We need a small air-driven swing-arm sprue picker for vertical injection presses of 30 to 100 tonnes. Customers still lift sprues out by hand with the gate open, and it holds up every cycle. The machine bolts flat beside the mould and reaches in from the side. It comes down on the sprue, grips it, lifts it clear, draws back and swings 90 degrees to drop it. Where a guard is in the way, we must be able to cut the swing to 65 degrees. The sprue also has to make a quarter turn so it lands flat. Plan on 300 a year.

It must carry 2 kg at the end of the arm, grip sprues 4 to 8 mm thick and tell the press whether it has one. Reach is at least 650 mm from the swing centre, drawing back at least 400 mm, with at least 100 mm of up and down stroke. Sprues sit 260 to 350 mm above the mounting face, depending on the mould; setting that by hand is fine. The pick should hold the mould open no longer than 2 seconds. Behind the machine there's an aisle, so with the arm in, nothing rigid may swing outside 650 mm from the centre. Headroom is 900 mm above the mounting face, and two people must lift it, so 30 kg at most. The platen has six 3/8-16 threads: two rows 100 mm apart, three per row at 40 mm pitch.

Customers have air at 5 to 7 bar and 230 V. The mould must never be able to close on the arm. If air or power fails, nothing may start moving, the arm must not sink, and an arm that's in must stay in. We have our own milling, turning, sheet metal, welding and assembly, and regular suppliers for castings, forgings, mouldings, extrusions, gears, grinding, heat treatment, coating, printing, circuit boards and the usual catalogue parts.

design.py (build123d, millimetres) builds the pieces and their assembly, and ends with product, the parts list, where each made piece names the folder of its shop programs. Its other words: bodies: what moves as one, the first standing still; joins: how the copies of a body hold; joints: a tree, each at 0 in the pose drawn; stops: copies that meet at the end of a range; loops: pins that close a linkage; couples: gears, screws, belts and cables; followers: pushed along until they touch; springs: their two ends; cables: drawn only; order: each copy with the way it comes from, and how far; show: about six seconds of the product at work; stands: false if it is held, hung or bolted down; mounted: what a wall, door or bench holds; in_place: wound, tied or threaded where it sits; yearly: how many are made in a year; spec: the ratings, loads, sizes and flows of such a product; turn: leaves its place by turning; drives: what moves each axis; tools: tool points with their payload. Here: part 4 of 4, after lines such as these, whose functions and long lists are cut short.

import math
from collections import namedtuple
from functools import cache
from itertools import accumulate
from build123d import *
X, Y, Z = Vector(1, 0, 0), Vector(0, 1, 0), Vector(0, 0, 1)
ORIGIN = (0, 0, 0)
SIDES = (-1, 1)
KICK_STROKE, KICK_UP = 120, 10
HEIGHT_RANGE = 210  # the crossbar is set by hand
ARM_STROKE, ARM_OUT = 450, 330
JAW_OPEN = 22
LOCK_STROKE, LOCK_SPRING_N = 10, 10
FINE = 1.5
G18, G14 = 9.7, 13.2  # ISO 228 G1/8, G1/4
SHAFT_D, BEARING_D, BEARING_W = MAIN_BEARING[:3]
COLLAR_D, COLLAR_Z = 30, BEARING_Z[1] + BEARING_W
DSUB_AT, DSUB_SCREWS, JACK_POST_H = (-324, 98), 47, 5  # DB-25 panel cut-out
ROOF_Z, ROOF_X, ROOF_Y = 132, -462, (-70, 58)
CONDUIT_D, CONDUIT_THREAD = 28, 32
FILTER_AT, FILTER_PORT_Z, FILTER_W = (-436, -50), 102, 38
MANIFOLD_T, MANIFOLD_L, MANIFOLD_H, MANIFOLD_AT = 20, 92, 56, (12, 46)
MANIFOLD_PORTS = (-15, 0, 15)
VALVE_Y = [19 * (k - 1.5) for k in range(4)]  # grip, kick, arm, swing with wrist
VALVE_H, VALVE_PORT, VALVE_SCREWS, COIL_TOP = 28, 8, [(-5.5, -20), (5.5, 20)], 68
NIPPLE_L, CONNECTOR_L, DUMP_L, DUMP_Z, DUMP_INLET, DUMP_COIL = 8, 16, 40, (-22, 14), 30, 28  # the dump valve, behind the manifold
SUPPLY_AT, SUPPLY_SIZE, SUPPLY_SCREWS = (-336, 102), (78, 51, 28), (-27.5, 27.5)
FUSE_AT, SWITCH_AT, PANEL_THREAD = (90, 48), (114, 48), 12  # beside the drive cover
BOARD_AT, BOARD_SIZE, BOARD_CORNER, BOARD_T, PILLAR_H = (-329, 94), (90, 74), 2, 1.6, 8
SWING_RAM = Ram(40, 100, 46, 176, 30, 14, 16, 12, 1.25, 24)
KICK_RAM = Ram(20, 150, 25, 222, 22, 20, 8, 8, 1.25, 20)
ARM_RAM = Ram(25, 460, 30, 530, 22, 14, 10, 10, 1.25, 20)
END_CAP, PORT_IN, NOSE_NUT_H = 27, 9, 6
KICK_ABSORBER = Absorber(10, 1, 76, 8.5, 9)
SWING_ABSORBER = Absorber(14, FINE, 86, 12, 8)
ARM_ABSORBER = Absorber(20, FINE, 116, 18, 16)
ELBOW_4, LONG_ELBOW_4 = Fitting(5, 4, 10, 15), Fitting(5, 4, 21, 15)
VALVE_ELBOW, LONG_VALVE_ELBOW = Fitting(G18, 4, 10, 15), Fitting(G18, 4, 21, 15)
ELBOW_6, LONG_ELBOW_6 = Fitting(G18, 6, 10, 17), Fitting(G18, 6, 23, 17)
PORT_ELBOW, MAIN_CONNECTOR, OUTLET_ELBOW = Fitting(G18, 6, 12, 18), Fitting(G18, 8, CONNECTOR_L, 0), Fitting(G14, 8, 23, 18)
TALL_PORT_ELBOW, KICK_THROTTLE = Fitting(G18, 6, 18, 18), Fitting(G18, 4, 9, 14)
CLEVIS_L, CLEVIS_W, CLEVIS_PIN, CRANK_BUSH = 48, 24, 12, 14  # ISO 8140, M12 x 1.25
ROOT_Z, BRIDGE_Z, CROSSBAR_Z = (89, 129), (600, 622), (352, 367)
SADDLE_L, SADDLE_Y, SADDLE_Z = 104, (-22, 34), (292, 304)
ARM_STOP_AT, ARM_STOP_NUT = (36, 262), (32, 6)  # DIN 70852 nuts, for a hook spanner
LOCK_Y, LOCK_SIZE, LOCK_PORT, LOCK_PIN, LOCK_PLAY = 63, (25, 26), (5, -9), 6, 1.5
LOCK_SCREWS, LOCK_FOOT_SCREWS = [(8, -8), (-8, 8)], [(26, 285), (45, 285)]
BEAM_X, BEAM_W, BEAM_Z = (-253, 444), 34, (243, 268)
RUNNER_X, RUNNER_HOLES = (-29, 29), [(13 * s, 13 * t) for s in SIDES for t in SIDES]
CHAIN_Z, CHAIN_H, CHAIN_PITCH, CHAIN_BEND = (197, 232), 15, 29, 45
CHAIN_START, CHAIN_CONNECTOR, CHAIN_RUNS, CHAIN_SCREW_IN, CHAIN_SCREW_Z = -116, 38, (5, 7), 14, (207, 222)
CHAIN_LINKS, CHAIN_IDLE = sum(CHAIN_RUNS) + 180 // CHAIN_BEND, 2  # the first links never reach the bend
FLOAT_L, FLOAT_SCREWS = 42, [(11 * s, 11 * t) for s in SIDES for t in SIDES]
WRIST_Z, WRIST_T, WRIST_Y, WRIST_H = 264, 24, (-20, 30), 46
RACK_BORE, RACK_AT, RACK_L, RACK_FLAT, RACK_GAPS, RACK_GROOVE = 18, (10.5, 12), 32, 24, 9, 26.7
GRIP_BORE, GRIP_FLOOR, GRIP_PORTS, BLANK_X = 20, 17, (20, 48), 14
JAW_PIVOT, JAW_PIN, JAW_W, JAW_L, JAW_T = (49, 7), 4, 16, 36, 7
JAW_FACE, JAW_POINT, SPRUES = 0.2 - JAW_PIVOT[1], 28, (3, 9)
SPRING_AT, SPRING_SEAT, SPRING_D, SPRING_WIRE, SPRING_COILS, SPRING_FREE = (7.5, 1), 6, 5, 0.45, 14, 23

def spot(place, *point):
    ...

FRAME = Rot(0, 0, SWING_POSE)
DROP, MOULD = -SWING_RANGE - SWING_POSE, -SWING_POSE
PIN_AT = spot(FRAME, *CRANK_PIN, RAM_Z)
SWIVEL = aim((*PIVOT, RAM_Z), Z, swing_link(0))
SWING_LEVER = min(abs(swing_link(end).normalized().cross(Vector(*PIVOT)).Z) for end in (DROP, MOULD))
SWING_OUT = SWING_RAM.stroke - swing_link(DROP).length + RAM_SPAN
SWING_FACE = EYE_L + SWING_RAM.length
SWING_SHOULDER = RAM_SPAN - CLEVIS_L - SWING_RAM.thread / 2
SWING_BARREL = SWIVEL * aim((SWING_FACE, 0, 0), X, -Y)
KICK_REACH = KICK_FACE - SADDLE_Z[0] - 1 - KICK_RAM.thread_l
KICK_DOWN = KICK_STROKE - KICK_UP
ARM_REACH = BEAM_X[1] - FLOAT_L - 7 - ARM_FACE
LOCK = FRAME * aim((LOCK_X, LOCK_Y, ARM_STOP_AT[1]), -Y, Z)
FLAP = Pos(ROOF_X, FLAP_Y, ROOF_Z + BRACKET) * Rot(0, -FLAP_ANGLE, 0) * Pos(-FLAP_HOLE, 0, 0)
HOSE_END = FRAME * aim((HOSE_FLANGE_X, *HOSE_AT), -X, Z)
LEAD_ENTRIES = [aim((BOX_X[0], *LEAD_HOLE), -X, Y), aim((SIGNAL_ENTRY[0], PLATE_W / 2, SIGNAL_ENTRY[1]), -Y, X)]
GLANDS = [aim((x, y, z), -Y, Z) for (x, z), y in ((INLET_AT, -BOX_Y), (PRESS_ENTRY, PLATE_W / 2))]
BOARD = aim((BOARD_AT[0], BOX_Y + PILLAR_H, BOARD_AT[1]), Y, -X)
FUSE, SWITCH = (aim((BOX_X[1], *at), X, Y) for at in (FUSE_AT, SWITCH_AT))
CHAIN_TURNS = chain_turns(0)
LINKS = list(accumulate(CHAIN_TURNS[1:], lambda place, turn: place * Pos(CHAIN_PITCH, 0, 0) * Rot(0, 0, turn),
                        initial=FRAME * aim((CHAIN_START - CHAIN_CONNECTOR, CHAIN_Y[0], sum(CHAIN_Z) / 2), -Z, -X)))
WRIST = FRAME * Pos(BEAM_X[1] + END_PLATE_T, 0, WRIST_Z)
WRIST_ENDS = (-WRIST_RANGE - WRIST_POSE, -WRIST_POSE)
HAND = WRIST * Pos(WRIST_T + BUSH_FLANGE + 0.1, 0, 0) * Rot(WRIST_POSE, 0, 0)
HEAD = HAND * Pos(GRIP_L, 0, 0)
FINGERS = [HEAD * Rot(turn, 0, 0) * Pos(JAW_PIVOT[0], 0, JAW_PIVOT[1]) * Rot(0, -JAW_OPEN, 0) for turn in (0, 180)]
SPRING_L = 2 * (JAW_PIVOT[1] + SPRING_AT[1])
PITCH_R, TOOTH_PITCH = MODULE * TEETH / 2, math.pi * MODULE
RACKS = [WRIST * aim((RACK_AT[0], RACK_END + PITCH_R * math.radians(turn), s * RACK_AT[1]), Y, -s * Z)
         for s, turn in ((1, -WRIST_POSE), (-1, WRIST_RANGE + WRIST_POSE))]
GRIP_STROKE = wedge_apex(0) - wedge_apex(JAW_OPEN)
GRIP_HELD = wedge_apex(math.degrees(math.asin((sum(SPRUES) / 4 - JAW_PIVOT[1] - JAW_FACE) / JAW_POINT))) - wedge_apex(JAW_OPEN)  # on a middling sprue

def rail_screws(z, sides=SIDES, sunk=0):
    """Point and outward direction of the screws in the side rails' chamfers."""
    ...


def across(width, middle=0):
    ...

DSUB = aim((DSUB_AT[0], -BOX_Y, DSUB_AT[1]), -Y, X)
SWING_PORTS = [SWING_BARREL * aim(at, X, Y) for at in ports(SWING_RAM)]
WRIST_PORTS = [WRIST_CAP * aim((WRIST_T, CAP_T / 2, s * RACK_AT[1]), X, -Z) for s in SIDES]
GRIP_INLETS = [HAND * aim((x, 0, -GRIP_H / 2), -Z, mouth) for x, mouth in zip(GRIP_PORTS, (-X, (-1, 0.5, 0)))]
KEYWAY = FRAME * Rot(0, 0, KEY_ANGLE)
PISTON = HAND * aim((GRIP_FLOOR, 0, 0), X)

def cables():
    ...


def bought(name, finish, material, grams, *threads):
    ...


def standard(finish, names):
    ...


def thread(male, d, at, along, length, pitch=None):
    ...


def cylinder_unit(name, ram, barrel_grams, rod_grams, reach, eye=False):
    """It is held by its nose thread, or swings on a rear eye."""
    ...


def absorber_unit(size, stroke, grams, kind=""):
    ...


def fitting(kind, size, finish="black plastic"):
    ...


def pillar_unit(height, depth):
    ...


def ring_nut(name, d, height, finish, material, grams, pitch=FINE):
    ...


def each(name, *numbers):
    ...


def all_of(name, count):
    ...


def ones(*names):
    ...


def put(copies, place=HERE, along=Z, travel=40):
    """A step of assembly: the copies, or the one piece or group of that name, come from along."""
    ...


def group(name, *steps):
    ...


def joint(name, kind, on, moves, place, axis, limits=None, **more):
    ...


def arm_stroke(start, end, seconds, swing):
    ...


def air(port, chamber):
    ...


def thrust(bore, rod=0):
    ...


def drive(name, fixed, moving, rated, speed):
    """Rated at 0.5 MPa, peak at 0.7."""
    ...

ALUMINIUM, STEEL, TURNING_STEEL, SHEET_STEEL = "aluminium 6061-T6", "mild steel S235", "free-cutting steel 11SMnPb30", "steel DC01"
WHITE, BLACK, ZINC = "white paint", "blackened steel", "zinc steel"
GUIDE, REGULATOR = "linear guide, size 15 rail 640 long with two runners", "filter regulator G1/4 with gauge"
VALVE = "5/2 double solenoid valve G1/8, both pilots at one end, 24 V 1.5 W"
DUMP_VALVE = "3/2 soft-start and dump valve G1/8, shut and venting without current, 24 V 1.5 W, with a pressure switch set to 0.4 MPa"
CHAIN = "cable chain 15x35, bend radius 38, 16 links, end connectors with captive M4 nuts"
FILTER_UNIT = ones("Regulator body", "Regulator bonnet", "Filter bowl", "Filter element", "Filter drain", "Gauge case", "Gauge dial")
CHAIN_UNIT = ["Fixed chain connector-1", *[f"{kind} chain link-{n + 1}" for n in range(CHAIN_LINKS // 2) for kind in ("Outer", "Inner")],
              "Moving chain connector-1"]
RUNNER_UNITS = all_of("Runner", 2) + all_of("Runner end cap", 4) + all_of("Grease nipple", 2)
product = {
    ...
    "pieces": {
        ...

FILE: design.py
        # Screws, lock nuts, the cylinders' rod threads and the wedge go in with medium threadlocker; settings and earths stay dry
        **standard(BLACK, {
            "Levelling screw": "ISO4762 M8x25", "Levelling nut": "ISO4035 M8", "Boss screw": "ISO4762 M8x20", "Retainer screw": "ISO10642 M4x12",
            "Key screw": "ISO4762 M6x12", "Tail screw": "ISO10642 M8x25", "Crank screw": "ISO4762 M6x20", "Cover screw": "ISO7380 M5x10",
            "Box screw": "ISO7380 M4x10", "Lid screw": "ISO7380 M4x6", "Service bracket screw": "ISO4762 M4x8", "Plug screw": "ISO4762 M3x12",
            "Supply screw": "ISO4762 M3x6", "Board screw": "ISO4762 M3x6", "Lower manifold screw": "ISO4762 M4x30", "Upper manifold screw": "ISO4762 M4x25",
            "Valve screw": "ISO4762 M3x35", "Shipping lock screw": "ISO4762 M6x12", "Rod screw": "ISO4762 M8x20", "Rail screw": "ISO7380 M5x10",
            "Crossbar clamp screw": "ISO4762 M6x25", "Kick absorber nut": "ISO4035 M10x1", "Mount screw": "ISO4762 M5x45",
            "Stop bracket screw": "ISO4762 M8x20", "Swing absorber nut": "ISO4035 M14x1.5", "Lock bracket screw": "ISO4762 M4x12",
            "Lock screw": "ISO7380 M4x10", "Junction screw": "ISO4762 M3x20", "Hose bracket screw": "ISO4762 M4x10", "Chain screw": "ISO7380 M4x6",
            "Runner screw": "ISO4762 M4x12", "Guide rail screw": "ISO4762 M4x14", "Stop screw": "ISO4762 M4x10", "Chain bracket screw": "ISO7380 M4x8",
            "End plate screw": "ISO4762 M4x16", "Floating joint screw": "ISO4762 M4x16", "Wrist screw": "ISO4762 M4x40",
            "Wrist cap screw": "ISO4762 M4x16", "Clamp bar screw": "ISO4762 M4x16", "Blanking screw": "ISO4026 M5x5",
            "Gripper body screw": "ISO4762 M3x30", "Cheek screw": "ISO10642 M3x10", "Stop collar screw": "ISO4762 M5x16", "Pin clip": "DIN6799 9",
            "Bulkhead screw": "ISO7380 M4x6", "Dump valve screw": "ISO4762 M4x35"}),
        **standard(ZINC, {
            "Dome nut": "DIN1587 M8", "Post washer": "ISO7089 M12", "Post nut": "ISO4032 M12", "Pivot washer": "ISO7089 M8", "Pivot nut": "ISO7040 M8",
            "Clevis nut": "ISO4035 M12x1.25", "Earth screw": "ISO4762 M4x10", "Earth stud": "STUD M4x10", "Earth nut": "ISO4032 M4",
            "Flow control nut": "ISO4035 M8", "Kick rod nut": "ISO4032 M8", "Arm rod nut": "ISO4035 M10x1.25", "Pillar nut": "ISO4032 M3"}),
        **standard("steel", {
            "Swing bearing outer": "BEARING 6205", "Swing bearing inner": "BEARING 6205", "Kick stop pin": "ISO2338 6x24", "Collar stop pin": "ISO2338 6x60"}),
        "Finger pin": bought("hardened dowel pin ISO 8734 4x26", "steel", "hardened steel", 2.5),
        "Roller pin": bought("hardened dowel pin ISO 8734 3x16", "steel", "hardened steel", 0.9),
        **standard("black rubber", {"Rack seal": "ORING 14.5x2", "Gripper seal": "ORING 16.5x2", "Rod seal": "ORING 7.5x1.5"}),

        **cylinder_unit("Swing", SWING_RAM, 520, 360, SWING_SHOULDER - SWING_FACE, eye=True),
        **cylinder_unit("Kick", KICK_RAM, 135, 105, KICK_REACH),
        **cylinder_unit("Arm", ARM_RAM, 310, 335, ARM_REACH),
        "Swing absorber": absorber_unit(SWING_ABSORBER, 10, 80, "adjustable low-speed side-load (10 degrees) "),  # the root block meets it on an arc
        "Kick absorber": absorber_unit(KICK_ABSORBER, 10, 35),
        "Arm absorber": absorber_unit(ARM_ABSORBER, 30, 220),
        "Lock cylinder": bought("compact air cylinder, spring extended, bore 12 x stroke 10", "aluminium", ALUMINIUM, 36,
                                thread(False, 5, (LOCK_SIZE[0] / 2, *LOCK_PORT), -X, 6), *[thread(False, 4, (*at, 0), -Z, 8) for at in LOCK_SCREWS]),
        "Lock pin": bought("compact air cylinder, spring extended, bore 12 x stroke 10", "chrome", "steel", 8),
        "Clevis": bought("rod clevis ISO 8140 M12x1.25", ZINC, "steel", 120, thread(False, 12, (-CLEVIS_L, 0, 0), X, 23, SWING_RAM.pitch)),
        "Floating joint": bought("flanged floating joint M10x1.25", "nickel", "steel", 125, thread(False, 10, (0, 0, -FLOAT_L), Z, 14, ARM_RAM.pitch),
                                 *[thread(False, 4, (*at, 0), -Z, 6) for at in FLOAT_SCREWS]),
        "Shaft nut": ring_nut("self-locking bearing nut", SHAFT_D, 7, "steel", "steel", 28),
        "Nose nut": ring_nut("thin hexagon nut DIN 80705", KICK_RAM.nose, NOSE_NUT_H, ZINC, "steel", 11),
        "Arm absorber nut": ring_nut("slotted round nut DIN 70852", ARM_ABSORBER.thread, ARM_STOP_NUT[1], BLACK, "steel", 19),
        "Stop bracket spacer": bought("spacer washer 8.4x16x3", ZINC, "steel", 3.4),
        "Regulator nut": ring_nut("panel nut", 30, 4, "black plastic", "PA6", 1),
        "Conduit nut": ring_nut("gland lock nut", CONDUIT_THREAD, 6, "black plastic", "PA6", 3),
        "Inlet gland nut": ring_nut("gland lock nut", 20, 5, "black plastic", "PA6", 1),
        **{name: ring_nut("panel nut", PANEL_THREAD, 4, "black plastic", "PA6 V0", 0.4, 1) for name in ("Fuse holder nut", "Switch nut")},
        "Shaft key": bought("parallel key DIN 6885 A 8x7x22", "steel", "steel", 9),
        "Piston magnet": bought("ring magnet 18x10x3", "dark grey plastic", "ferrite", 3),
        "Crank bush": bought("wrapped plain bush 12x14x10", "bronze", "bronze", 3),
        "Ball bushing": bought("sealed compact linear ball bushing KH1630-PP", "steel", "steel", 28),
        "Clinch nut": {"bought": "CLINCH M4"},
        "Guide rail": bought(GUIDE, "steel", "steel", 800),
        "Runner": bought(GUIDE, "steel", "steel", 140, *[thread(False, 4, (*at, SADDLE_Z[0] - BEAM_Z[1]), -Z, 6) for at in RUNNER_HOLES]),
        "Runner end cap": bought(GUIDE, "black plastic", "acetal (POM)", 5),
        "Grease nipple": bought(GUIDE, "nickel", "brass", 1),
        "Outer chain link": bought(CHAIN, "black plastic", "PA6", 8),
        "Inner chain link": bought(CHAIN, "black plastic", "PA6", 8),
        **{f"{end} chain connector": bought(CHAIN, "black plastic", "PA6", 10,
                                            *[thread(False, 4, (x, -CHAIN_H / 2, z - sum(CHAIN_Z) / 2), Y, 3) for z in CHAIN_SCREW_Z])
           for end, x in (("Fixed", CHAIN_SCREW_IN), ("Moving", CHAIN_CONNECTOR - CHAIN_SCREW_IN))},
        "Manifold": bought("valve manifold, four stations, G1/8", "aluminium", ALUMINIUM, 240,
                           *[thread(False, G18, (-MANIFOLD_T / 2, -MANIFOLD_L / 2, z), Y, 6) for z in MANIFOLD_PORTS],
                           thread(False, G18, (-MANIFOLD_T / 2, MANIFOLD_L / 2, 0), -Y, 6),
                           *[thread(False, 3, (-MANIFOLD_T, y + a, z), X, 8) for y in VALVE_Y for a, z in VALVE_SCREWS]),
        "Valve": bought(VALVE, "#1496dc paint", ALUMINIUM, 70, *[thread(False, G18, (-VALVE_H, 0, s * VALVE_PORT), X, 6) for s in SIDES]),
        "Valve coil": bought(VALVE, "black plastic", "PA6", 60),
        "Dump valve": bought(DUMP_VALVE, "aluminium", ALUMINIUM, 100, thread(False, G18, (-MANIFOLD_T / 2, 0, 0), Y, 6),
                             *[thread(False, G18, (-MANIFOLD_T / 2, DUMP_INLET, z), -s * Z, 6) for z, s in zip(DUMP_Z, SIDES)]),
        "Dump valve coil": bought(DUMP_VALVE, "black plastic", "PA6", 55),
        "Nipple": bought("hexagon nipple R1/8", "nickel", "brass", 9, thread(True, G18, ORIGIN, -Z, 4), thread(True, G18, (0, 0, NIPPLE_L), Z, 4)),
        "Silencer": bought("sintered silencer G1/8", "nickel", "brass", 7, thread(True, G18, ORIGIN, -Z, 4)),
        "Supply connector": fitting("straight connector", MAIN_CONNECTOR, "nickel"),
        "Supply elbow": fitting("elbow", OUTLET_ELBOW, "nickel"),
        "Valve elbow": fitting("elbow", VALVE_ELBOW),
        "Long valve elbow": fitting("long elbow", LONG_VALVE_ELBOW),
        "Long elbow": fitting("long elbow", LONG_ELBOW_4),
        "Arm valve elbow": fitting("elbow", ELBOW_6),
        "Long arm valve elbow": fitting("long elbow", LONG_ELBOW_6),
        "Branch elbow": fitting("branch elbow", VALVE_ELBOW),
        "Long branch elbow": fitting("long branch elbow", LONG_VALVE_ELBOW),
        "Swing elbow": fitting("elbow", PORT_ELBOW),
        "Swing flow control": bought("in-line meter-out flow control for 6 mm tube", "black plastic", "PA6", 6),
        "Flow control": fitting("meter-out flow control", PORT_ELBOW),
        "Long flow control": fitting("long meter-out flow control", TALL_PORT_ELBOW),
        "Kick flow control": fitting("meter-out flow control", KICK_THROTTLE, "nickel"),
        "Kick check valve": {**fitting("pilot-operated check valve with flow control and manual release", KICK_THROTTLE, "nickel"), "grams": 22},
        "Wrist flow control": fitting("meter-out flow control", ELBOW_4),
        "Long wrist flow control": fitting("long meter-out flow control", LONG_ELBOW_4),
        "Panel flow control": bought("panel flow control for 4 mm tube", "nickel", "brass", 35, thread(True, 8, ORIGIN, -Z, 8)),
        "Tube junction": bought("three-line flow control block for 4 mm tube", "aluminium", ALUMINIUM, 36),
        "Regulator body": bought(REGULATOR, "dark grey paint", "zinc", 190, thread(False, G14, (FILTER_W / 2, 0, 0), -X, 6)),
        "Regulator bonnet": bought(REGULATOR, "black plastic", "PA6", 35, thread(True, 30, (0, 0, ROOF_Z - FILTER_PORT_Z), Z, 7, FINE)),
        "Filter bowl": bought(REGULATOR, "clear", "PC", 16),
        "Filter element": bought(REGULATOR, "brass", "bronze", 15),
        "Filter drain": bought(REGULATOR, "nickel", "brass", 3),
        "Gauge case": bought(REGULATOR, "dark grey paint", "steel", 45),
        "Gauge dial": bought(REGULATOR, WHITE, ALUMINIUM, 3),
        "Swing reed switch": bought("reed switch 24 V with its band clip for bore 40", "black plastic", "PA6", 8),
        "Kick reed switch": bought("reed switch 24 V with its band clip for bore 20", "black plastic", "PA6", 6),
        "Arm reed switch": bought("reed switch 24 V with its band clip for bore 25", "light grey plastic", "PA6", 6),
        "Tube band": bought("tube clip band for bore 25", "black plastic", "PA6", 1),
        **{name: bought("cable tie 2.5x100, cut short", "black plastic", "PA6", 0.15) for name in ("Cable tie", "Long cable tie")},
        "Grip sensor": bought("solid-state magnetic slot sensor 24 V, two-wire, 5 mm window, with its screw clip", "light grey plastic", "PA6", 2),
        "Sensor coupling": bought("keyed in-line plug and socket M5, three-pole", "black plastic", "PA6", 1),
        "Conduit gland": bought("conduit gland M32 for 28 mm corrugated conduit", "black plastic", "PA6", 18,
                                thread(True, CONDUIT_THREAD, ORIGIN, -Z, 10, FINE)),
        "Inlet gland": bought("cable gland M20", "black plastic", "PA6", 11, thread(True, 20, ORIGIN, -Z, 8, FINE)),
        "Grommet": bought("open grommet for a 20 mm hole", "black rubber", "rubber", 1),
        "Lead grommet": bought("open grommet for a 16 mm hole", "black rubber", "rubber", 0.8),
        "Tube grommet": bought("open grommet for an 8.5 mm hole", "black rubber", "rubber", 0.5),
        "Beam grommet": bought("oval grommet for a 36x14 slot", "black rubber", "rubber", 1.5),
        "Blind grommet": bought("blind grommet for a 16 mm hole", "black rubber", "rubber", 1),
        "Pendant socket": bought("D-sub DB-25 panel socket", ZINC, "steel", 14, *[thread(False, 3, (x, 0, 0), -Z, 3) for x in across(DSUB_SCREWS)]),
        "Pendant plug": bought("D-sub DB-25 plug with hood", "black plastic", "ABS", 30),
        "Power supply": bought("enclosed power supply, 230 V to 24 V 25 W", "aluminium", ALUMINIUM, 200,
                               *[thread(False, 3, (x, 0, 0), Z, 8) for x in SUPPLY_SCREWS]),
        "Fuse holder": bought("panel fuse holder 5x20 with fuse T1A 250 V", "black plastic", "PA6 V0", 7, thread(True, PANEL_THREAD, ORIGIN, -Z, 10, 1)),
        "Mains switch": bought("latching push switch 250 V 3 A", "black plastic", "PA6 V0", 6, thread(True, PANEL_THREAD, ORIGIN, -Z, 10, 1)),
        "Earth lug": bought("earth ring terminal M4", "tin", "copper", 0.35),
        "Toothed washer": bought("toothed lock washer DIN 6797 A 4.3", ZINC, "spring steel", 0.14),
        "Board pillar": pillar_unit(PILLAR_H, 6),
        "Jack post": pillar_unit(JACK_POST_H, 4),
    },
    "bodies": {
        "base": ones("Base plate"),  # the pivot post is set in its slot, and has no joint
        "frame": ones("Swing shaft", "Inner spacer", "Shaft nut", "Shaft key", "Key screw", "Shaft washer", "Dome nut", "Crank", "Crank bush", "Root block",
                      "Kick stop pin", "Collar stop pin", "End bridge")
                 + ones("Stop collar", "Stop collar screw")  # the collar is set along its rod, down to its stop pin, and has no joint
                 + all_of("Swing bearing inner", 2) + all_of("Crank screw", 2) + all_of("Shipping lock screw", 2)
                 + all_of("Guide rod", 2) + all_of("Rod screw", 4) + all_of("Side rail", 2) + all_of("Rail screw", 12),
        "swing barrel": ones("Swing cylinder") + all_of("Swing elbow", 2) + all_of("Swing reed switch", 2),
        "swing rod": ones("Swing piston rod", "Clevis nut", "Clevis", "Clevis pin", "Pin clip"),
        "crossbar": ones("Crossbar", "Kick cylinder", "Nose nut", "Kick absorber", "Kick absorber nut", "Kick check valve", "Kick flow control")
                    + all_of("Crossbar clamp screw", 2) + all_of("Kick reed switch", 2) + ["Cable tie-3"],
        "carriage": ones("Carriage", "Kick piston rod", "Kick rod nut", "Cylinder mount", "Arm cylinder", "Long flow control", "Flow control", "Arm reed switch",
                         "Lock bracket", "Lock cylinder", "Long elbow", "Tube junction", "Hose bracket", "Fixed chain connector")
                    + ["Kick absorber-2", "Kick absorber nut-2", "Nose nut-2", "Conduit gland-2", "Conduit nut-2", "Long cable tie-1"] + all_of("Tube band", 2)
                    + all_of("Ball bushing", 4) + all_of("Mount screw", 4) + all_of("Arm absorber", 2) + all_of("Arm absorber nut", 2)
                    + all_of("Lock bracket screw", 2) + all_of("Lock screw", 2) + all_of("Junction screw", 2) + all_of("Hose bracket screw", 2)
                    + all_of("Chain screw", 2) + all_of("Runner screw", 8) + RUNNER_UNITS,
        "lock pin": ones("Lock pin"),
        "arm": ones("Arm beam", "Guide rail", "Arm piston rod", "Chain bracket", "Moving chain connector", "End plate", "Floating joint", "Arm rod nut",
                    "Wrist housing", "Wrist gasket", "Wrist cap", "Wrist flow control", "Long wrist flow control", "Sensor coupling") + each("Chain screw", 3, 4)
               + ones("Arm stop", "Slot nut") + all_of("Stop screw", 4)  # the stop is set along the T-slot, and has no joint
               + all_of("Beam grommet", 2) + all_of("Guide rail screw", 11) + all_of("Chain bracket screw", 2) + all_of("End plate screw", 2)
               + all_of("Floating joint screw", 4) + all_of("Wrist screw", 2) + all_of("Wrist bush", 2) + all_of("Wrist cap screw", 2) + all_of("Cable tie", 2),
        **{f"chain link {k + 1}": [copy] for k, copy in enumerate(CHAIN_UNIT[1:-1])},
        "upper rack": ["Rack piston-1", "Rack seal-1"],
        "lower rack": ["Rack piston-2", "Rack seal-2"],
        "hand": ones("Pinion shaft", "Gripper cylinder", "Clamp bar", "Grip sensor", "Rod gland", "Rod seal", "Gripper body", "Gripper cheek", "Jaw spring")
                + ["Gripper seal-2"] + each("Long elbow", 2, 3) + all_of("Clamp bar screw", 2) + all_of("Blanking screw", 2)
                + all_of("Gripper body screw", 2) + all_of("Cheek screw", 4) + all_of("Finger pin", 2),
        "wedge": ones("Wedge", "Gripper piston", "Piston magnet", "Gripper seal"),
        "upper finger": ["Finger-1", "Roller-1", "Roller pin-1"],  # each roller turns on its pin
        "lower finger": ["Finger-2", "Roller-2", "Roller pin-2"],
    },
    "joins": [
        *[[copy, "Control box-1", "press"] for copy in all_of("Clinch nut", 6) + ones("Earth stud")],  # clinched: the sheet flows into their grooves
        *[[copy, "Bulkhead-1", "press"] for copy in each("Clinch nut", 7, 8, 9, 10)],
        *[[copy, "Carriage-1", "press"] for copy in all_of("Ball bushing", 4)],
        *[[copy, "Root block-1", "press"] for copy in ones("Kick stop pin", "Collar stop pin")],
        *[[copy, "Gripper body-1", "press"] for copy in all_of("Finger pin", 2)],
        *[[f"Roller pin-{n}", f"Finger-{n}", "press"] for n in (1, 2)],
        *[[f"{name} reed switch-{n}", f"{name} cylinder-1", "clamp"] for name in ("Swing", "Kick") for n in (1, 2)],
        *[[copy, "Arm cylinder-1", "clamp"] for copy in ones("Arm reed switch") + all_of("Tube band", 2)],
        ["Stop collar-1", "Guide rod-2", "clamp"], ["Crank bush-1", "Crank-1", "press"],
        ["Wrist bush-1", "End plate-1", "press"], ["Wrist bush-2", "Wrist housing-1", "press"], ["Piston magnet-1", "Gripper piston-1", "glue"],
        ["Grip sensor-1", "Gripper cylinder-1", "clamp"],  # set along its slot, where its own screw spreads it
    ],
    "joints": [
        joint("swing", "hinge", "base", "frame", Pos(0, 0, COLLAR_Z), Z, (DROP, MOULD)),
        joint("cylinder pivot", "hinge", "base", "swing barrel", SWIVEL, Z, (-5, 1)),
        joint("swing stroke", "slide", "swing barrel", "swing rod", SWING_BARREL, Z, (-SWING_OUT, SWING_RAM.stroke - SWING_OUT)),
        joint("height", "slide", "frame", "crossbar", Pos(0, 0, CROSSBAR_Z[0]), Z, (0, HEIGHT_RANGE), holds_by=ones("Crossbar", "Guide rod")),
        joint("kick", "slide", "crossbar", "carriage", Pos(0, 0, SADDLE_Z[1]), Z, (-KICK_DOWN, KICK_UP),
              after={"height": KICK_DOWN}),  # the carriage hangs from the crossbar's cylinder, but runs on the frame's rods
        joint("arm", "slide", "carriage", "arm", FRAME * Pos(0, 0, WRIST_Z), X, (-ARM_OUT, ARM_STROKE - ARM_OUT)),
        joint("arm lock", "slide", "carriage", "lock pin", LOCK, Z, (0, LOCK_STROKE), after={"arm": -ARM_OUT}),
        joint("wrist", "hinge", "arm", "hand", WRIST, X, WRIST_ENDS),
        *[joint(f"{name} rack", "slide", "arm", f"{name} rack", at, Z, sorted(s * PITCH_R * math.radians(turn) for turn in WRIST_ENDS))
          for name, at, s in zip(("upper", "lower"), RACKS, SIDES)],
        joint("grip", "slide", "hand", "wedge", PISTON, Z, (0, GRIP_STROKE)),
        *[joint(f"{name} jaw", "hinge", "hand", f"{name} finger", at, Y, (0, JAW_OPEN)) for name, at in zip(("upper", "lower"), FINGERS)],
        *[joint(f"chain pin {k}", "hinge", f"chain link {k + 1}" if k < CHAIN_LINKS else "arm", f"chain link {k}", LINKS[k], -Z,
                (-4 - CHAIN_TURNS[k], CHAIN_BEND + 3 - CHAIN_TURNS[k]), limp=True) for k in range(CHAIN_LINKS, 0, -1)],
    ],
    "loops": [{"between": ["swing rod", "frame"], "at": list(PIN_AT), "axis": list(Z)},
              {"between": ["chain link 1", "carriage"], "at": list(LINKS[0].position), "axis": list(Z)}],
    # The racks turn the pinion, not the pinion the racks
    "couples": [{"follows": f"{name} rack", "drive": "wrist", "ratio": s * PITCH_R * math.pi / 180, "between": [f"Rack piston-{n}", "Pinion shaft-1"]}
                for name, n, s in (("upper", 1, -1), ("lower", 2, 1))],
    "followers": [{"joint": f"{name} jaw", "between": [f"Roller-{n}", "Wedge-1"], "toward": -1} for name, n in (("upper", 1), ("lower", 2))],
    "springs": [{"copy": "Jaw spring-1", "from": ["lower finger", list(spot(HEAD, JAW_PIVOT[0] + SPRING_AT[0], 0, -SPRING_L / 2))],
                 "to": ["upper finger", list(spot(HEAD, JAW_PIVOT[0] + SPRING_AT[0], 0, SPRING_L / 2))]}],
    "stops": [
        {"joint": "swing", "at": MOULD, "between": ones("Root block", "Swing absorber")},  # it aims the jaws: a turn moves them 12 mm
        {"joint": "swing", "at": DROP, "between": ones("Swing piston rod", "Swing cylinder")},  # on the cylinder's own cushion
        {"joint": "height", "at": 0, "between": ["Kick absorber-2", "Stop collar-1"]},  # with the collar lowered, the crossbar goes lower too
        {"joint": "kick", "at": KICK_UP, "between": ones("Carriage", "Kick absorber")},
        {"joint": "kick", "at": -KICK_DOWN, "between": ["Kick absorber-2", "Stop collar-1"]},
        {"joint": "arm", "at": -ARM_OUT, "between": ones("End plate", "Arm absorber")},
        {"joint": "arm", "at": ARM_STROKE - ARM_OUT, "between": ["Arm stop-1", "Arm absorber-2"]},
    ],
    # Swing, kick and arm are rated for their weaker way, with the rod going in
    "drives": [
        drive("swing", "Swing cylinder", "Swing piston rod", thrust(SWING_RAM.bore, SWING_RAM.rod) * SWING_LEVER / 1000, 120),
        drive("kick", "Kick cylinder", "Kick piston rod", thrust(KICK_RAM.bore, KICK_RAM.rod), 400),
        drive("arm", "Arm cylinder", "Arm piston rod", thrust(ARM_RAM.bore, ARM_RAM.rod), 1350),
        drive("arm lock", "Lock cylinder", "Lock pin", thrust(12, LOCK_PIN) - LOCK_SPRING_N, 100),  # the supply's pressure works it, not a valve
        # The wrist, 1 N m and 300 degrees a second: this rack pushes one way, the lower one the other
        drive("upper rack", "Wrist housing", "Rack piston", thrust(RACK_BORE), 42),
        drive("grip", "Gripper cylinder", "Gripper piston", thrust(GRIP_BORE), 110),
    ],
    # Each jaw presses its pointed teeth into the sprue with about 105 N; the arm's stop pulls at the rated load with 64 N
    "tools": [{"on": "Gripper body-1", "at": list(spot(HEAD, JAW_PIVOT[0] + JAW_POINT, 0, 0)), "payload_kg": 2}],
    # Supplies: air, 0.5 to 0.7 MPa, from the filter regulator through the dump valve to the manifold.
    #   230 V, 0.3 A from the press cable through a T1A fuse and the mains switch to the power supply, all behind the bulkhead;
    #   earth to the box's stud, and on to the supply and to the screw that bonds bulkhead and tail plate.
    #   24 V, 1.1 A from the power supply to the relay board, which feeds the pendant; the valves take 24 V, 0.32 A from it through K1 and K2 in series.
    # Outputs: two coils each for grip, kick, arm and swing, and one for the dump valve, 63 mA each, from transistors Q1 to Q9 by sockets J4 to J8 and the red leads.
    #   Relays K3 and K4 let the mould close and start the cycle, K1 and K2 stop the press on two channels: socket J3 and the press cable.
    # Inputs: swing at the drop, swing at the mould, kick down, kick up, arm back, sprue held and air on, by the black leads to sockets J9 to J15.
    # Wired interlocks: the mould closes only with the arm back (K5) or swung to the drop (K6); the arm goes out only with the mould open (K7)
    #   or at the drop; with neither, the break contacts of K6 and K7 work its valve's other coil and bring it back, wherever the spool was left.
    #   It swings only when it is back; the air is on only while the press's gate is shut.
    # The controller and its stop button are in the pendant (socket J2, DB-25); the button drops K1 to K4.
    # Without current, no spool moves and the dump valve vents every cylinder: the check valve holds the kick up, only the seals' friction holds jaws and wrist, so they could drop or turn the sprue,
    #   and the lock pins the arm if it is back, or when it is pushed back. The air comes on again slowly.
    "cables": cables(),
    "order": [
        put("Base plate"), put("Swing boss"), put(all_of("Boss screw", 4), along=-Z),
        put(all_of("Levelling nut", 2)), put(all_of("Levelling screw", 2)),
        group("spindle", put("Swing shaft"), put(["Swing bearing inner-2", "Swing bearing outer-2"], along=-Z, travel=70),
              put("Inner spacer", along=-Z, travel=60), put("Outer spacer", along=-Z, travel=60),
              put(ones("Swing bearing inner", "Swing bearing outer"), along=-Z), put("Shaft nut", along=-Z)),
        put("@spindle", travel=80), put("Bearing retainer", travel=80), put(all_of("Retainer screw", 4)), put("Shaft key", KEYWAY, X),
        group("root", put("Root block"), put(ones("Kick stop pin", "Collar stop pin")), put("Crank", FRAME, -X), put("Crank bush"), put(all_of("Crank screw", 2), FRAME, X),
              put(all_of("Shipping lock screw", 2), FRAME, X),
              put(all_of("Guide rod", 2)), put(each("Rod screw", 1, 2), along=-Z)),
        put("@root", travel=60), put("Shaft washer"), put("Dome nut"), put("Key screw", KEYWAY, X),
        put("Stop collar", travel=440), put("Stop collar screw", FRAME, -Y),

        group("tail", put("Tail plate"), put("Pivot post"), put("Post washer", along=-Z), put("Post nut", along=-Z)),
        put("@tail"), put(all_of("Tail screw", 4)),
        group("swing drive", put(ones("Swing cylinder", "Swing piston rod")), put(all_of("Swing reed switch", 2), SWING_BARREL, travel=260),
              put("Clevis nut", SWING_BARREL), put("Clevis", SWING_BARREL), put(all_of("Swing elbow", 2), SWING_PORTS[0])),
        {"put": ["@swing drive"], "path": [list(Z * 50)], "turn": {"at": list(SWIVEL.position), "axis": list(Z), "angle": 9}},
        put("Pivot washer"), put("Pivot nut"), put("Clevis pin"), put("Pin clip", SWIVEL, -X, 20),

        group("bulkhead", put("Bulkhead"), put(each("Clinch nut", 7, 8, 9), along=X, travel=10), put(["Clinch nut-10"], along=-Y, travel=10),
              put(["Inlet gland-2"], GLANDS[1]), put(["Inlet gland nut-2"], GLANDS[1], -Z), put(["Lead grommet-2"], LEAD_ENTRIES[1]),
              put(ones("Fuse holder", "Mains switch"), FUSE), put(ones("Fuse holder nut", "Switch nut"), FUSE, -Z, 30),
              put(all_of("Board pillar", 4), BOARD), put(all_of("Pillar nut", 4), BOARD, -Z), put("Relay board", BOARD), put(all_of("Board screw", 4), BOARD)),
        # Clinch nuts and stud go into the box before it is coated
        group("box", put("Control box"), put(each("Clinch nut", 1, 2), along=-Z, travel=10), put(each("Clinch nut", 3, 4, 5, 6), along=X, travel=10),
              put("Earth stud", along=-X), put(["Earth lug-2"], along=X, travel=15), put(["Toothed washer-2"], along=X, travel=15), put("Earth nut", along=X, travel=15),
              put(ones("Grommet", "Lead grommet"), along=-X), put("Blind grommet", GLANDS[0]), put("Inlet gland", GLANDS[0]), put("Inlet gland nut", GLANDS[0], -Z),
              put("Pendant socket", DSUB, -Z), put(all_of("Jack post", 2), DSUB), put("Pendant plug", DSUB), put(all_of("Plug screw", 2), DSUB),
              put("@bulkhead", along=X, travel=110), put("Bulkhead screw", along=-X),
              put("Service bracket", along=-X), put(all_of("Service bracket screw", 2), along=-X, travel=20),
              put("Tube grommet"), put("Panel flow control"), put("Flow control nut", along=-Z, travel=15),
              put("Conduit gland", FLAP), put("Conduit nut", FLAP, -Z, 15)),
        put("@box", along=-X, travel=120), put(all_of("Box screw", 2), along=Y),
        put("Earth lug", along=Y), put("Toothed washer", along=Y), put("Earth screw", along=Y),
        put("Power supply", along=Y, travel=70), put(all_of("Supply screw", 2), along=-Z, travel=15),
        group("air block", put("Manifold"), put("Nipple", along=Y), put(ones("Dump valve", "Dump valve coil"), along=Y),
              put("Supply connector"), put(["Silencer-3"], along=-Z)),
        put("@air block", along=-X), put(all_of("Lower manifold screw", 2) + all_of("Upper manifold screw", 2) + all_of("Dump valve screw", 2), along=-X),
        *[put([f"Valve-{n}", f"Valve coil-{n}"], along=-X, travel=20) for n in (1, 2, 3, 4)], put(all_of("Valve screw", 8), along=-X),
        put(all_of("Valve elbow", 2) + ones("Arm valve elbow", "Branch elbow"), along=-X),
        put(all_of("Long valve elbow", 2) + ones("Long arm valve elbow", "Long branch elbow"), along=-X), put(all_of("Swing flow control", 2), along=Y),
        group("regulator", put(FILTER_UNIT), put("Supply elbow", along=X)),
        {"put": ["@regulator"], "path": [list(Z * -12), list(Y * -3), list(Z * -33), list(Y * -60)]}, put("Regulator nut", travel=50),
        put(all_of("Silencer", 2), along=-Y), put(["Valve elbow-3"], along=-Y),
        put("Box lid"), put(each("Lid screw", 1, 2)), put(["Lid screw-3"], along=Y),
        put("Drive cover", travel=150), put(each("Cover screw", 1, 2, 3), along=-Y), put(each("Cover screw", 4, 5), along=Y),
        put(all_of("Stop bracket spacer", 2), along=Y), put("Stop bracket", along=Y), put(all_of("Stop bracket screw", 2), along=Y),
        put("Swing absorber", along=-X, travel=100), {"put": ones("Swing absorber nut"), "path": [list(X * 70), list(Y * 80)]},

        group("arm", put("Arm beam"), put("Guide rail"), put(all_of("Guide rail screw", 11)), put(RUNNER_UNITS, FRAME, -X, 360),
              put("End plate", FRAME, X), put(all_of("End plate screw", 2), FRAME, X), put("Wrist bush", FRAME, X),
              put(all_of("Beam grommet", 2), along=-Z), put("Chain bracket", along=-Z), put(all_of("Chain bracket screw", 2), along=-Z)),
        group("wrist", put("Wrist housing"), put(["Wrist bush-2"], FRAME, X),
              *[step for n in (1, 2) for step in (group(f"rack {n}", put(each("Rack piston", n)), put(each("Rack seal", n), FRAME, Y)),
                                                  put(f"@rack {n}", FRAME, Y, 60))],
              put("Pinion shaft", FRAME, -X), put("Wrist gasket", FRAME, Y), put("Wrist cap", FRAME, Y), put(all_of("Wrist cap screw", 2), FRAME, Y),
              put("Wrist flow control", FRAME, X), put("Long wrist flow control", FRAME, X)),

        group("plunger", put("Rod gland"), put("Rod seal", HAND, X), put(["Gripper seal-2"], HAND, -X), put("Wedge", HAND, X, 60),
              put("Piston magnet", HAND, -X), put("Gripper piston", HAND, -X), put("Gripper seal", HAND, -X)),
        group("gripper", put("Gripper cylinder"), put("@plunger", HAND, X, 60), put("Gripper body", HAND, X, 50),
              put(all_of("Gripper body screw", 2), HAND, X, 70), put(all_of("Finger pin", 2), HAND, -Y),
              *[step for n in (1, 2) for step in (
                  group(f"finger {n}", put(each("Finger", n)), put(each("Roller", n), FINGERS[n - 1], -X), put(each("Roller pin", n), HAND, Y)),
                  put(f"@finger {n}", HAND, -Y))],
              put("Jaw spring", HAND, X), put("Gripper cheek", HAND, -Y), put(all_of("Cheek screw", 4) + all_of("Blanking screw", 2), HAND, -Y),
              put("Grip sensor", HAND, -Y), put(each("Long elbow", 2, 3), HAND, -Z)),
        group("lock", put("Lock bracket"), put(ones("Lock cylinder", "Lock pin"), LOCK, -Z), put(all_of("Lock screw", 2), LOCK), put("Long elbow")),
        group("arm drive", put(ones("Arm cylinder", "Arm piston rod")), put("Cylinder mount", FRAME, X, 400), put(["Nose nut-2"], FRAME, X, 400), put("Long flow control")),
        group("carriage", put("Carriage"), put(each("Ball bushing", 1, 2), along=-Z), put(each("Ball bushing", 3, 4)),
              put("Hose bracket", FRAME, -X), put(all_of("Hose bracket screw", 2), FRAME, -X, 20),
              put(["Conduit gland-2"], HOSE_END), put(["Conduit nut-2"], HOSE_END, -Z, 15),
              put("@lock", FRAME, X, 60), put(all_of("Lock bracket screw", 2), FRAME, X),
              put("Arm absorber", FRAME, X), put("Arm absorber nut", FRAME, X, 120), put(["Arm absorber-2"], FRAME, -X),
              put(["Arm absorber nut-2"], FRAME, -X, 110),
              put("@arm drive", FRAME, X, 600), put(all_of("Mount screw", 4), FRAME, X, 60),
              put(ones("Arm reed switch") + all_of("Tube band", 2), FRAME, -X, 160), put("Flow control"),
              put("Arm rod nut", FRAME, X), put("Floating joint", FRAME, X), put("@arm", along=-Z, travel=120), put(all_of("Runner screw", 8)),
              put(all_of("Floating joint screw", 4), FRAME, X),
              put("Slot nut", FRAME, -X, 60), put("Arm stop", FRAME, Y), put(all_of("Stop screw", 4), FRAME, Y),
              put(CHAIN_UNIT, along=-Z), put(each("Chain screw", 1, 2), FRAME, -Y), put(each("Chain screw", 3, 4), FRAME, Y),
              put("Tube junction"), put(all_of("Junction screw", 2)), put(["Kick absorber-2"], along=-Z), put(["Kick absorber nut-2"], along=-Z, travel=50)),
        put("@carriage", travel=440), put("@wrist", FRAME, X), put(all_of("Wrist screw", 2), FRAME, X, 50),
        put("@gripper", HAND, X), put("Clamp bar", HAND, -Y), put(all_of("Clamp bar screw", 2), HAND, -Y), put("Sensor coupling", along=-Z),
        group("kick cylinder", put(ones("Kick cylinder", "Kick piston rod")), put("Nose nut", along=-Z, travel=100)),
        group("kick drive", put("Crossbar"), put("@kick cylinder", travel=100), put("Kick absorber", travel=70),
              put("Kick absorber nut", along=-Z, travel=50), put("Kick rod nut", along=-Z), put(all_of("Kick reed switch", 2), travel=180),
              put(ones("Kick check valve", "Kick flow control"), FRAME, -X)),
        put("@kick drive", travel=340), put(all_of("Crossbar clamp screw", 2), FRAME, -X),
        put("End bridge"), put(each("Rod screw", 3, 4)), put("Side rail", FRAME, -Y), put(["Side rail-2"], FRAME, Y),
        *[put(each("Rail screw", k + 1, k + 5, k + 9), FRAME, out, 15) for k, (_, out) in enumerate(rail_screws(0))],
        {"put": all_of("Cable tie", 3) + ones("Long cable tie"), "in_place": "tied"},
    ],
    "show": [
        {"move": {"swing": 0, "wrist": WRIST_ENDS[1], "kick": KICK_UP, "height": KICK_DOWN}, "seconds": 0.4},  # the height is set once, by hand
        *arm_stroke(0, -ARM_OUT, 0.5, 0),
        {"move": {"swing": MOULD, "wrist": WRIST_ENDS[0]}, "seconds": 0.6},
        *arm_stroke(-ARM_OUT, ARM_STROKE - ARM_OUT, 0.7, MOULD),
        {"move": {"kick": -KICK_DOWN}, "seconds": 0.4},
        {"move": {"grip": GRIP_HELD}, "seconds": 0.3},
        {"move": {"kick": KICK_UP}, "seconds": 0.4},
        *arm_stroke(ARM_STROKE - ARM_OUT, -ARM_OUT, 0.7, MOULD),
        {"move": {"swing": DROP, "wrist": WRIST_ENDS[1]}, "seconds": 1},
        *arm_stroke(-ARM_OUT, ARM_STROKE - ARM_OUT, 0.7, DROP),
        {"move": {"grip": 0}, "seconds": 0.3},
        *arm_stroke(ARM_STROKE - ARM_OUT, 0, 0.3, DROP),
        {"move": {"swing": 0, "wrist": 0, "kick": 0, "height": 0}, "seconds": 0.6},
    ],
    "stands": False,
    "mounted": ones("Base plate"),
    "spec": {
        "grams": 26000,
        "volts": 230,
        "watts": 25,
        "flows": [
            *[air(port, WRIST * Pos(RACK_AT[0], WRIST_Y[1] - 0.2, s * RACK_AT[1])) for port, s in zip(WRIST_PORTS, SIDES)],
            *[air(port, HAND * Pos(x, 0, 2 - GRIP_BORE / 2)) for port, x in zip(GRIP_INLETS, GRIP_PORTS)],
        ],
    },
}
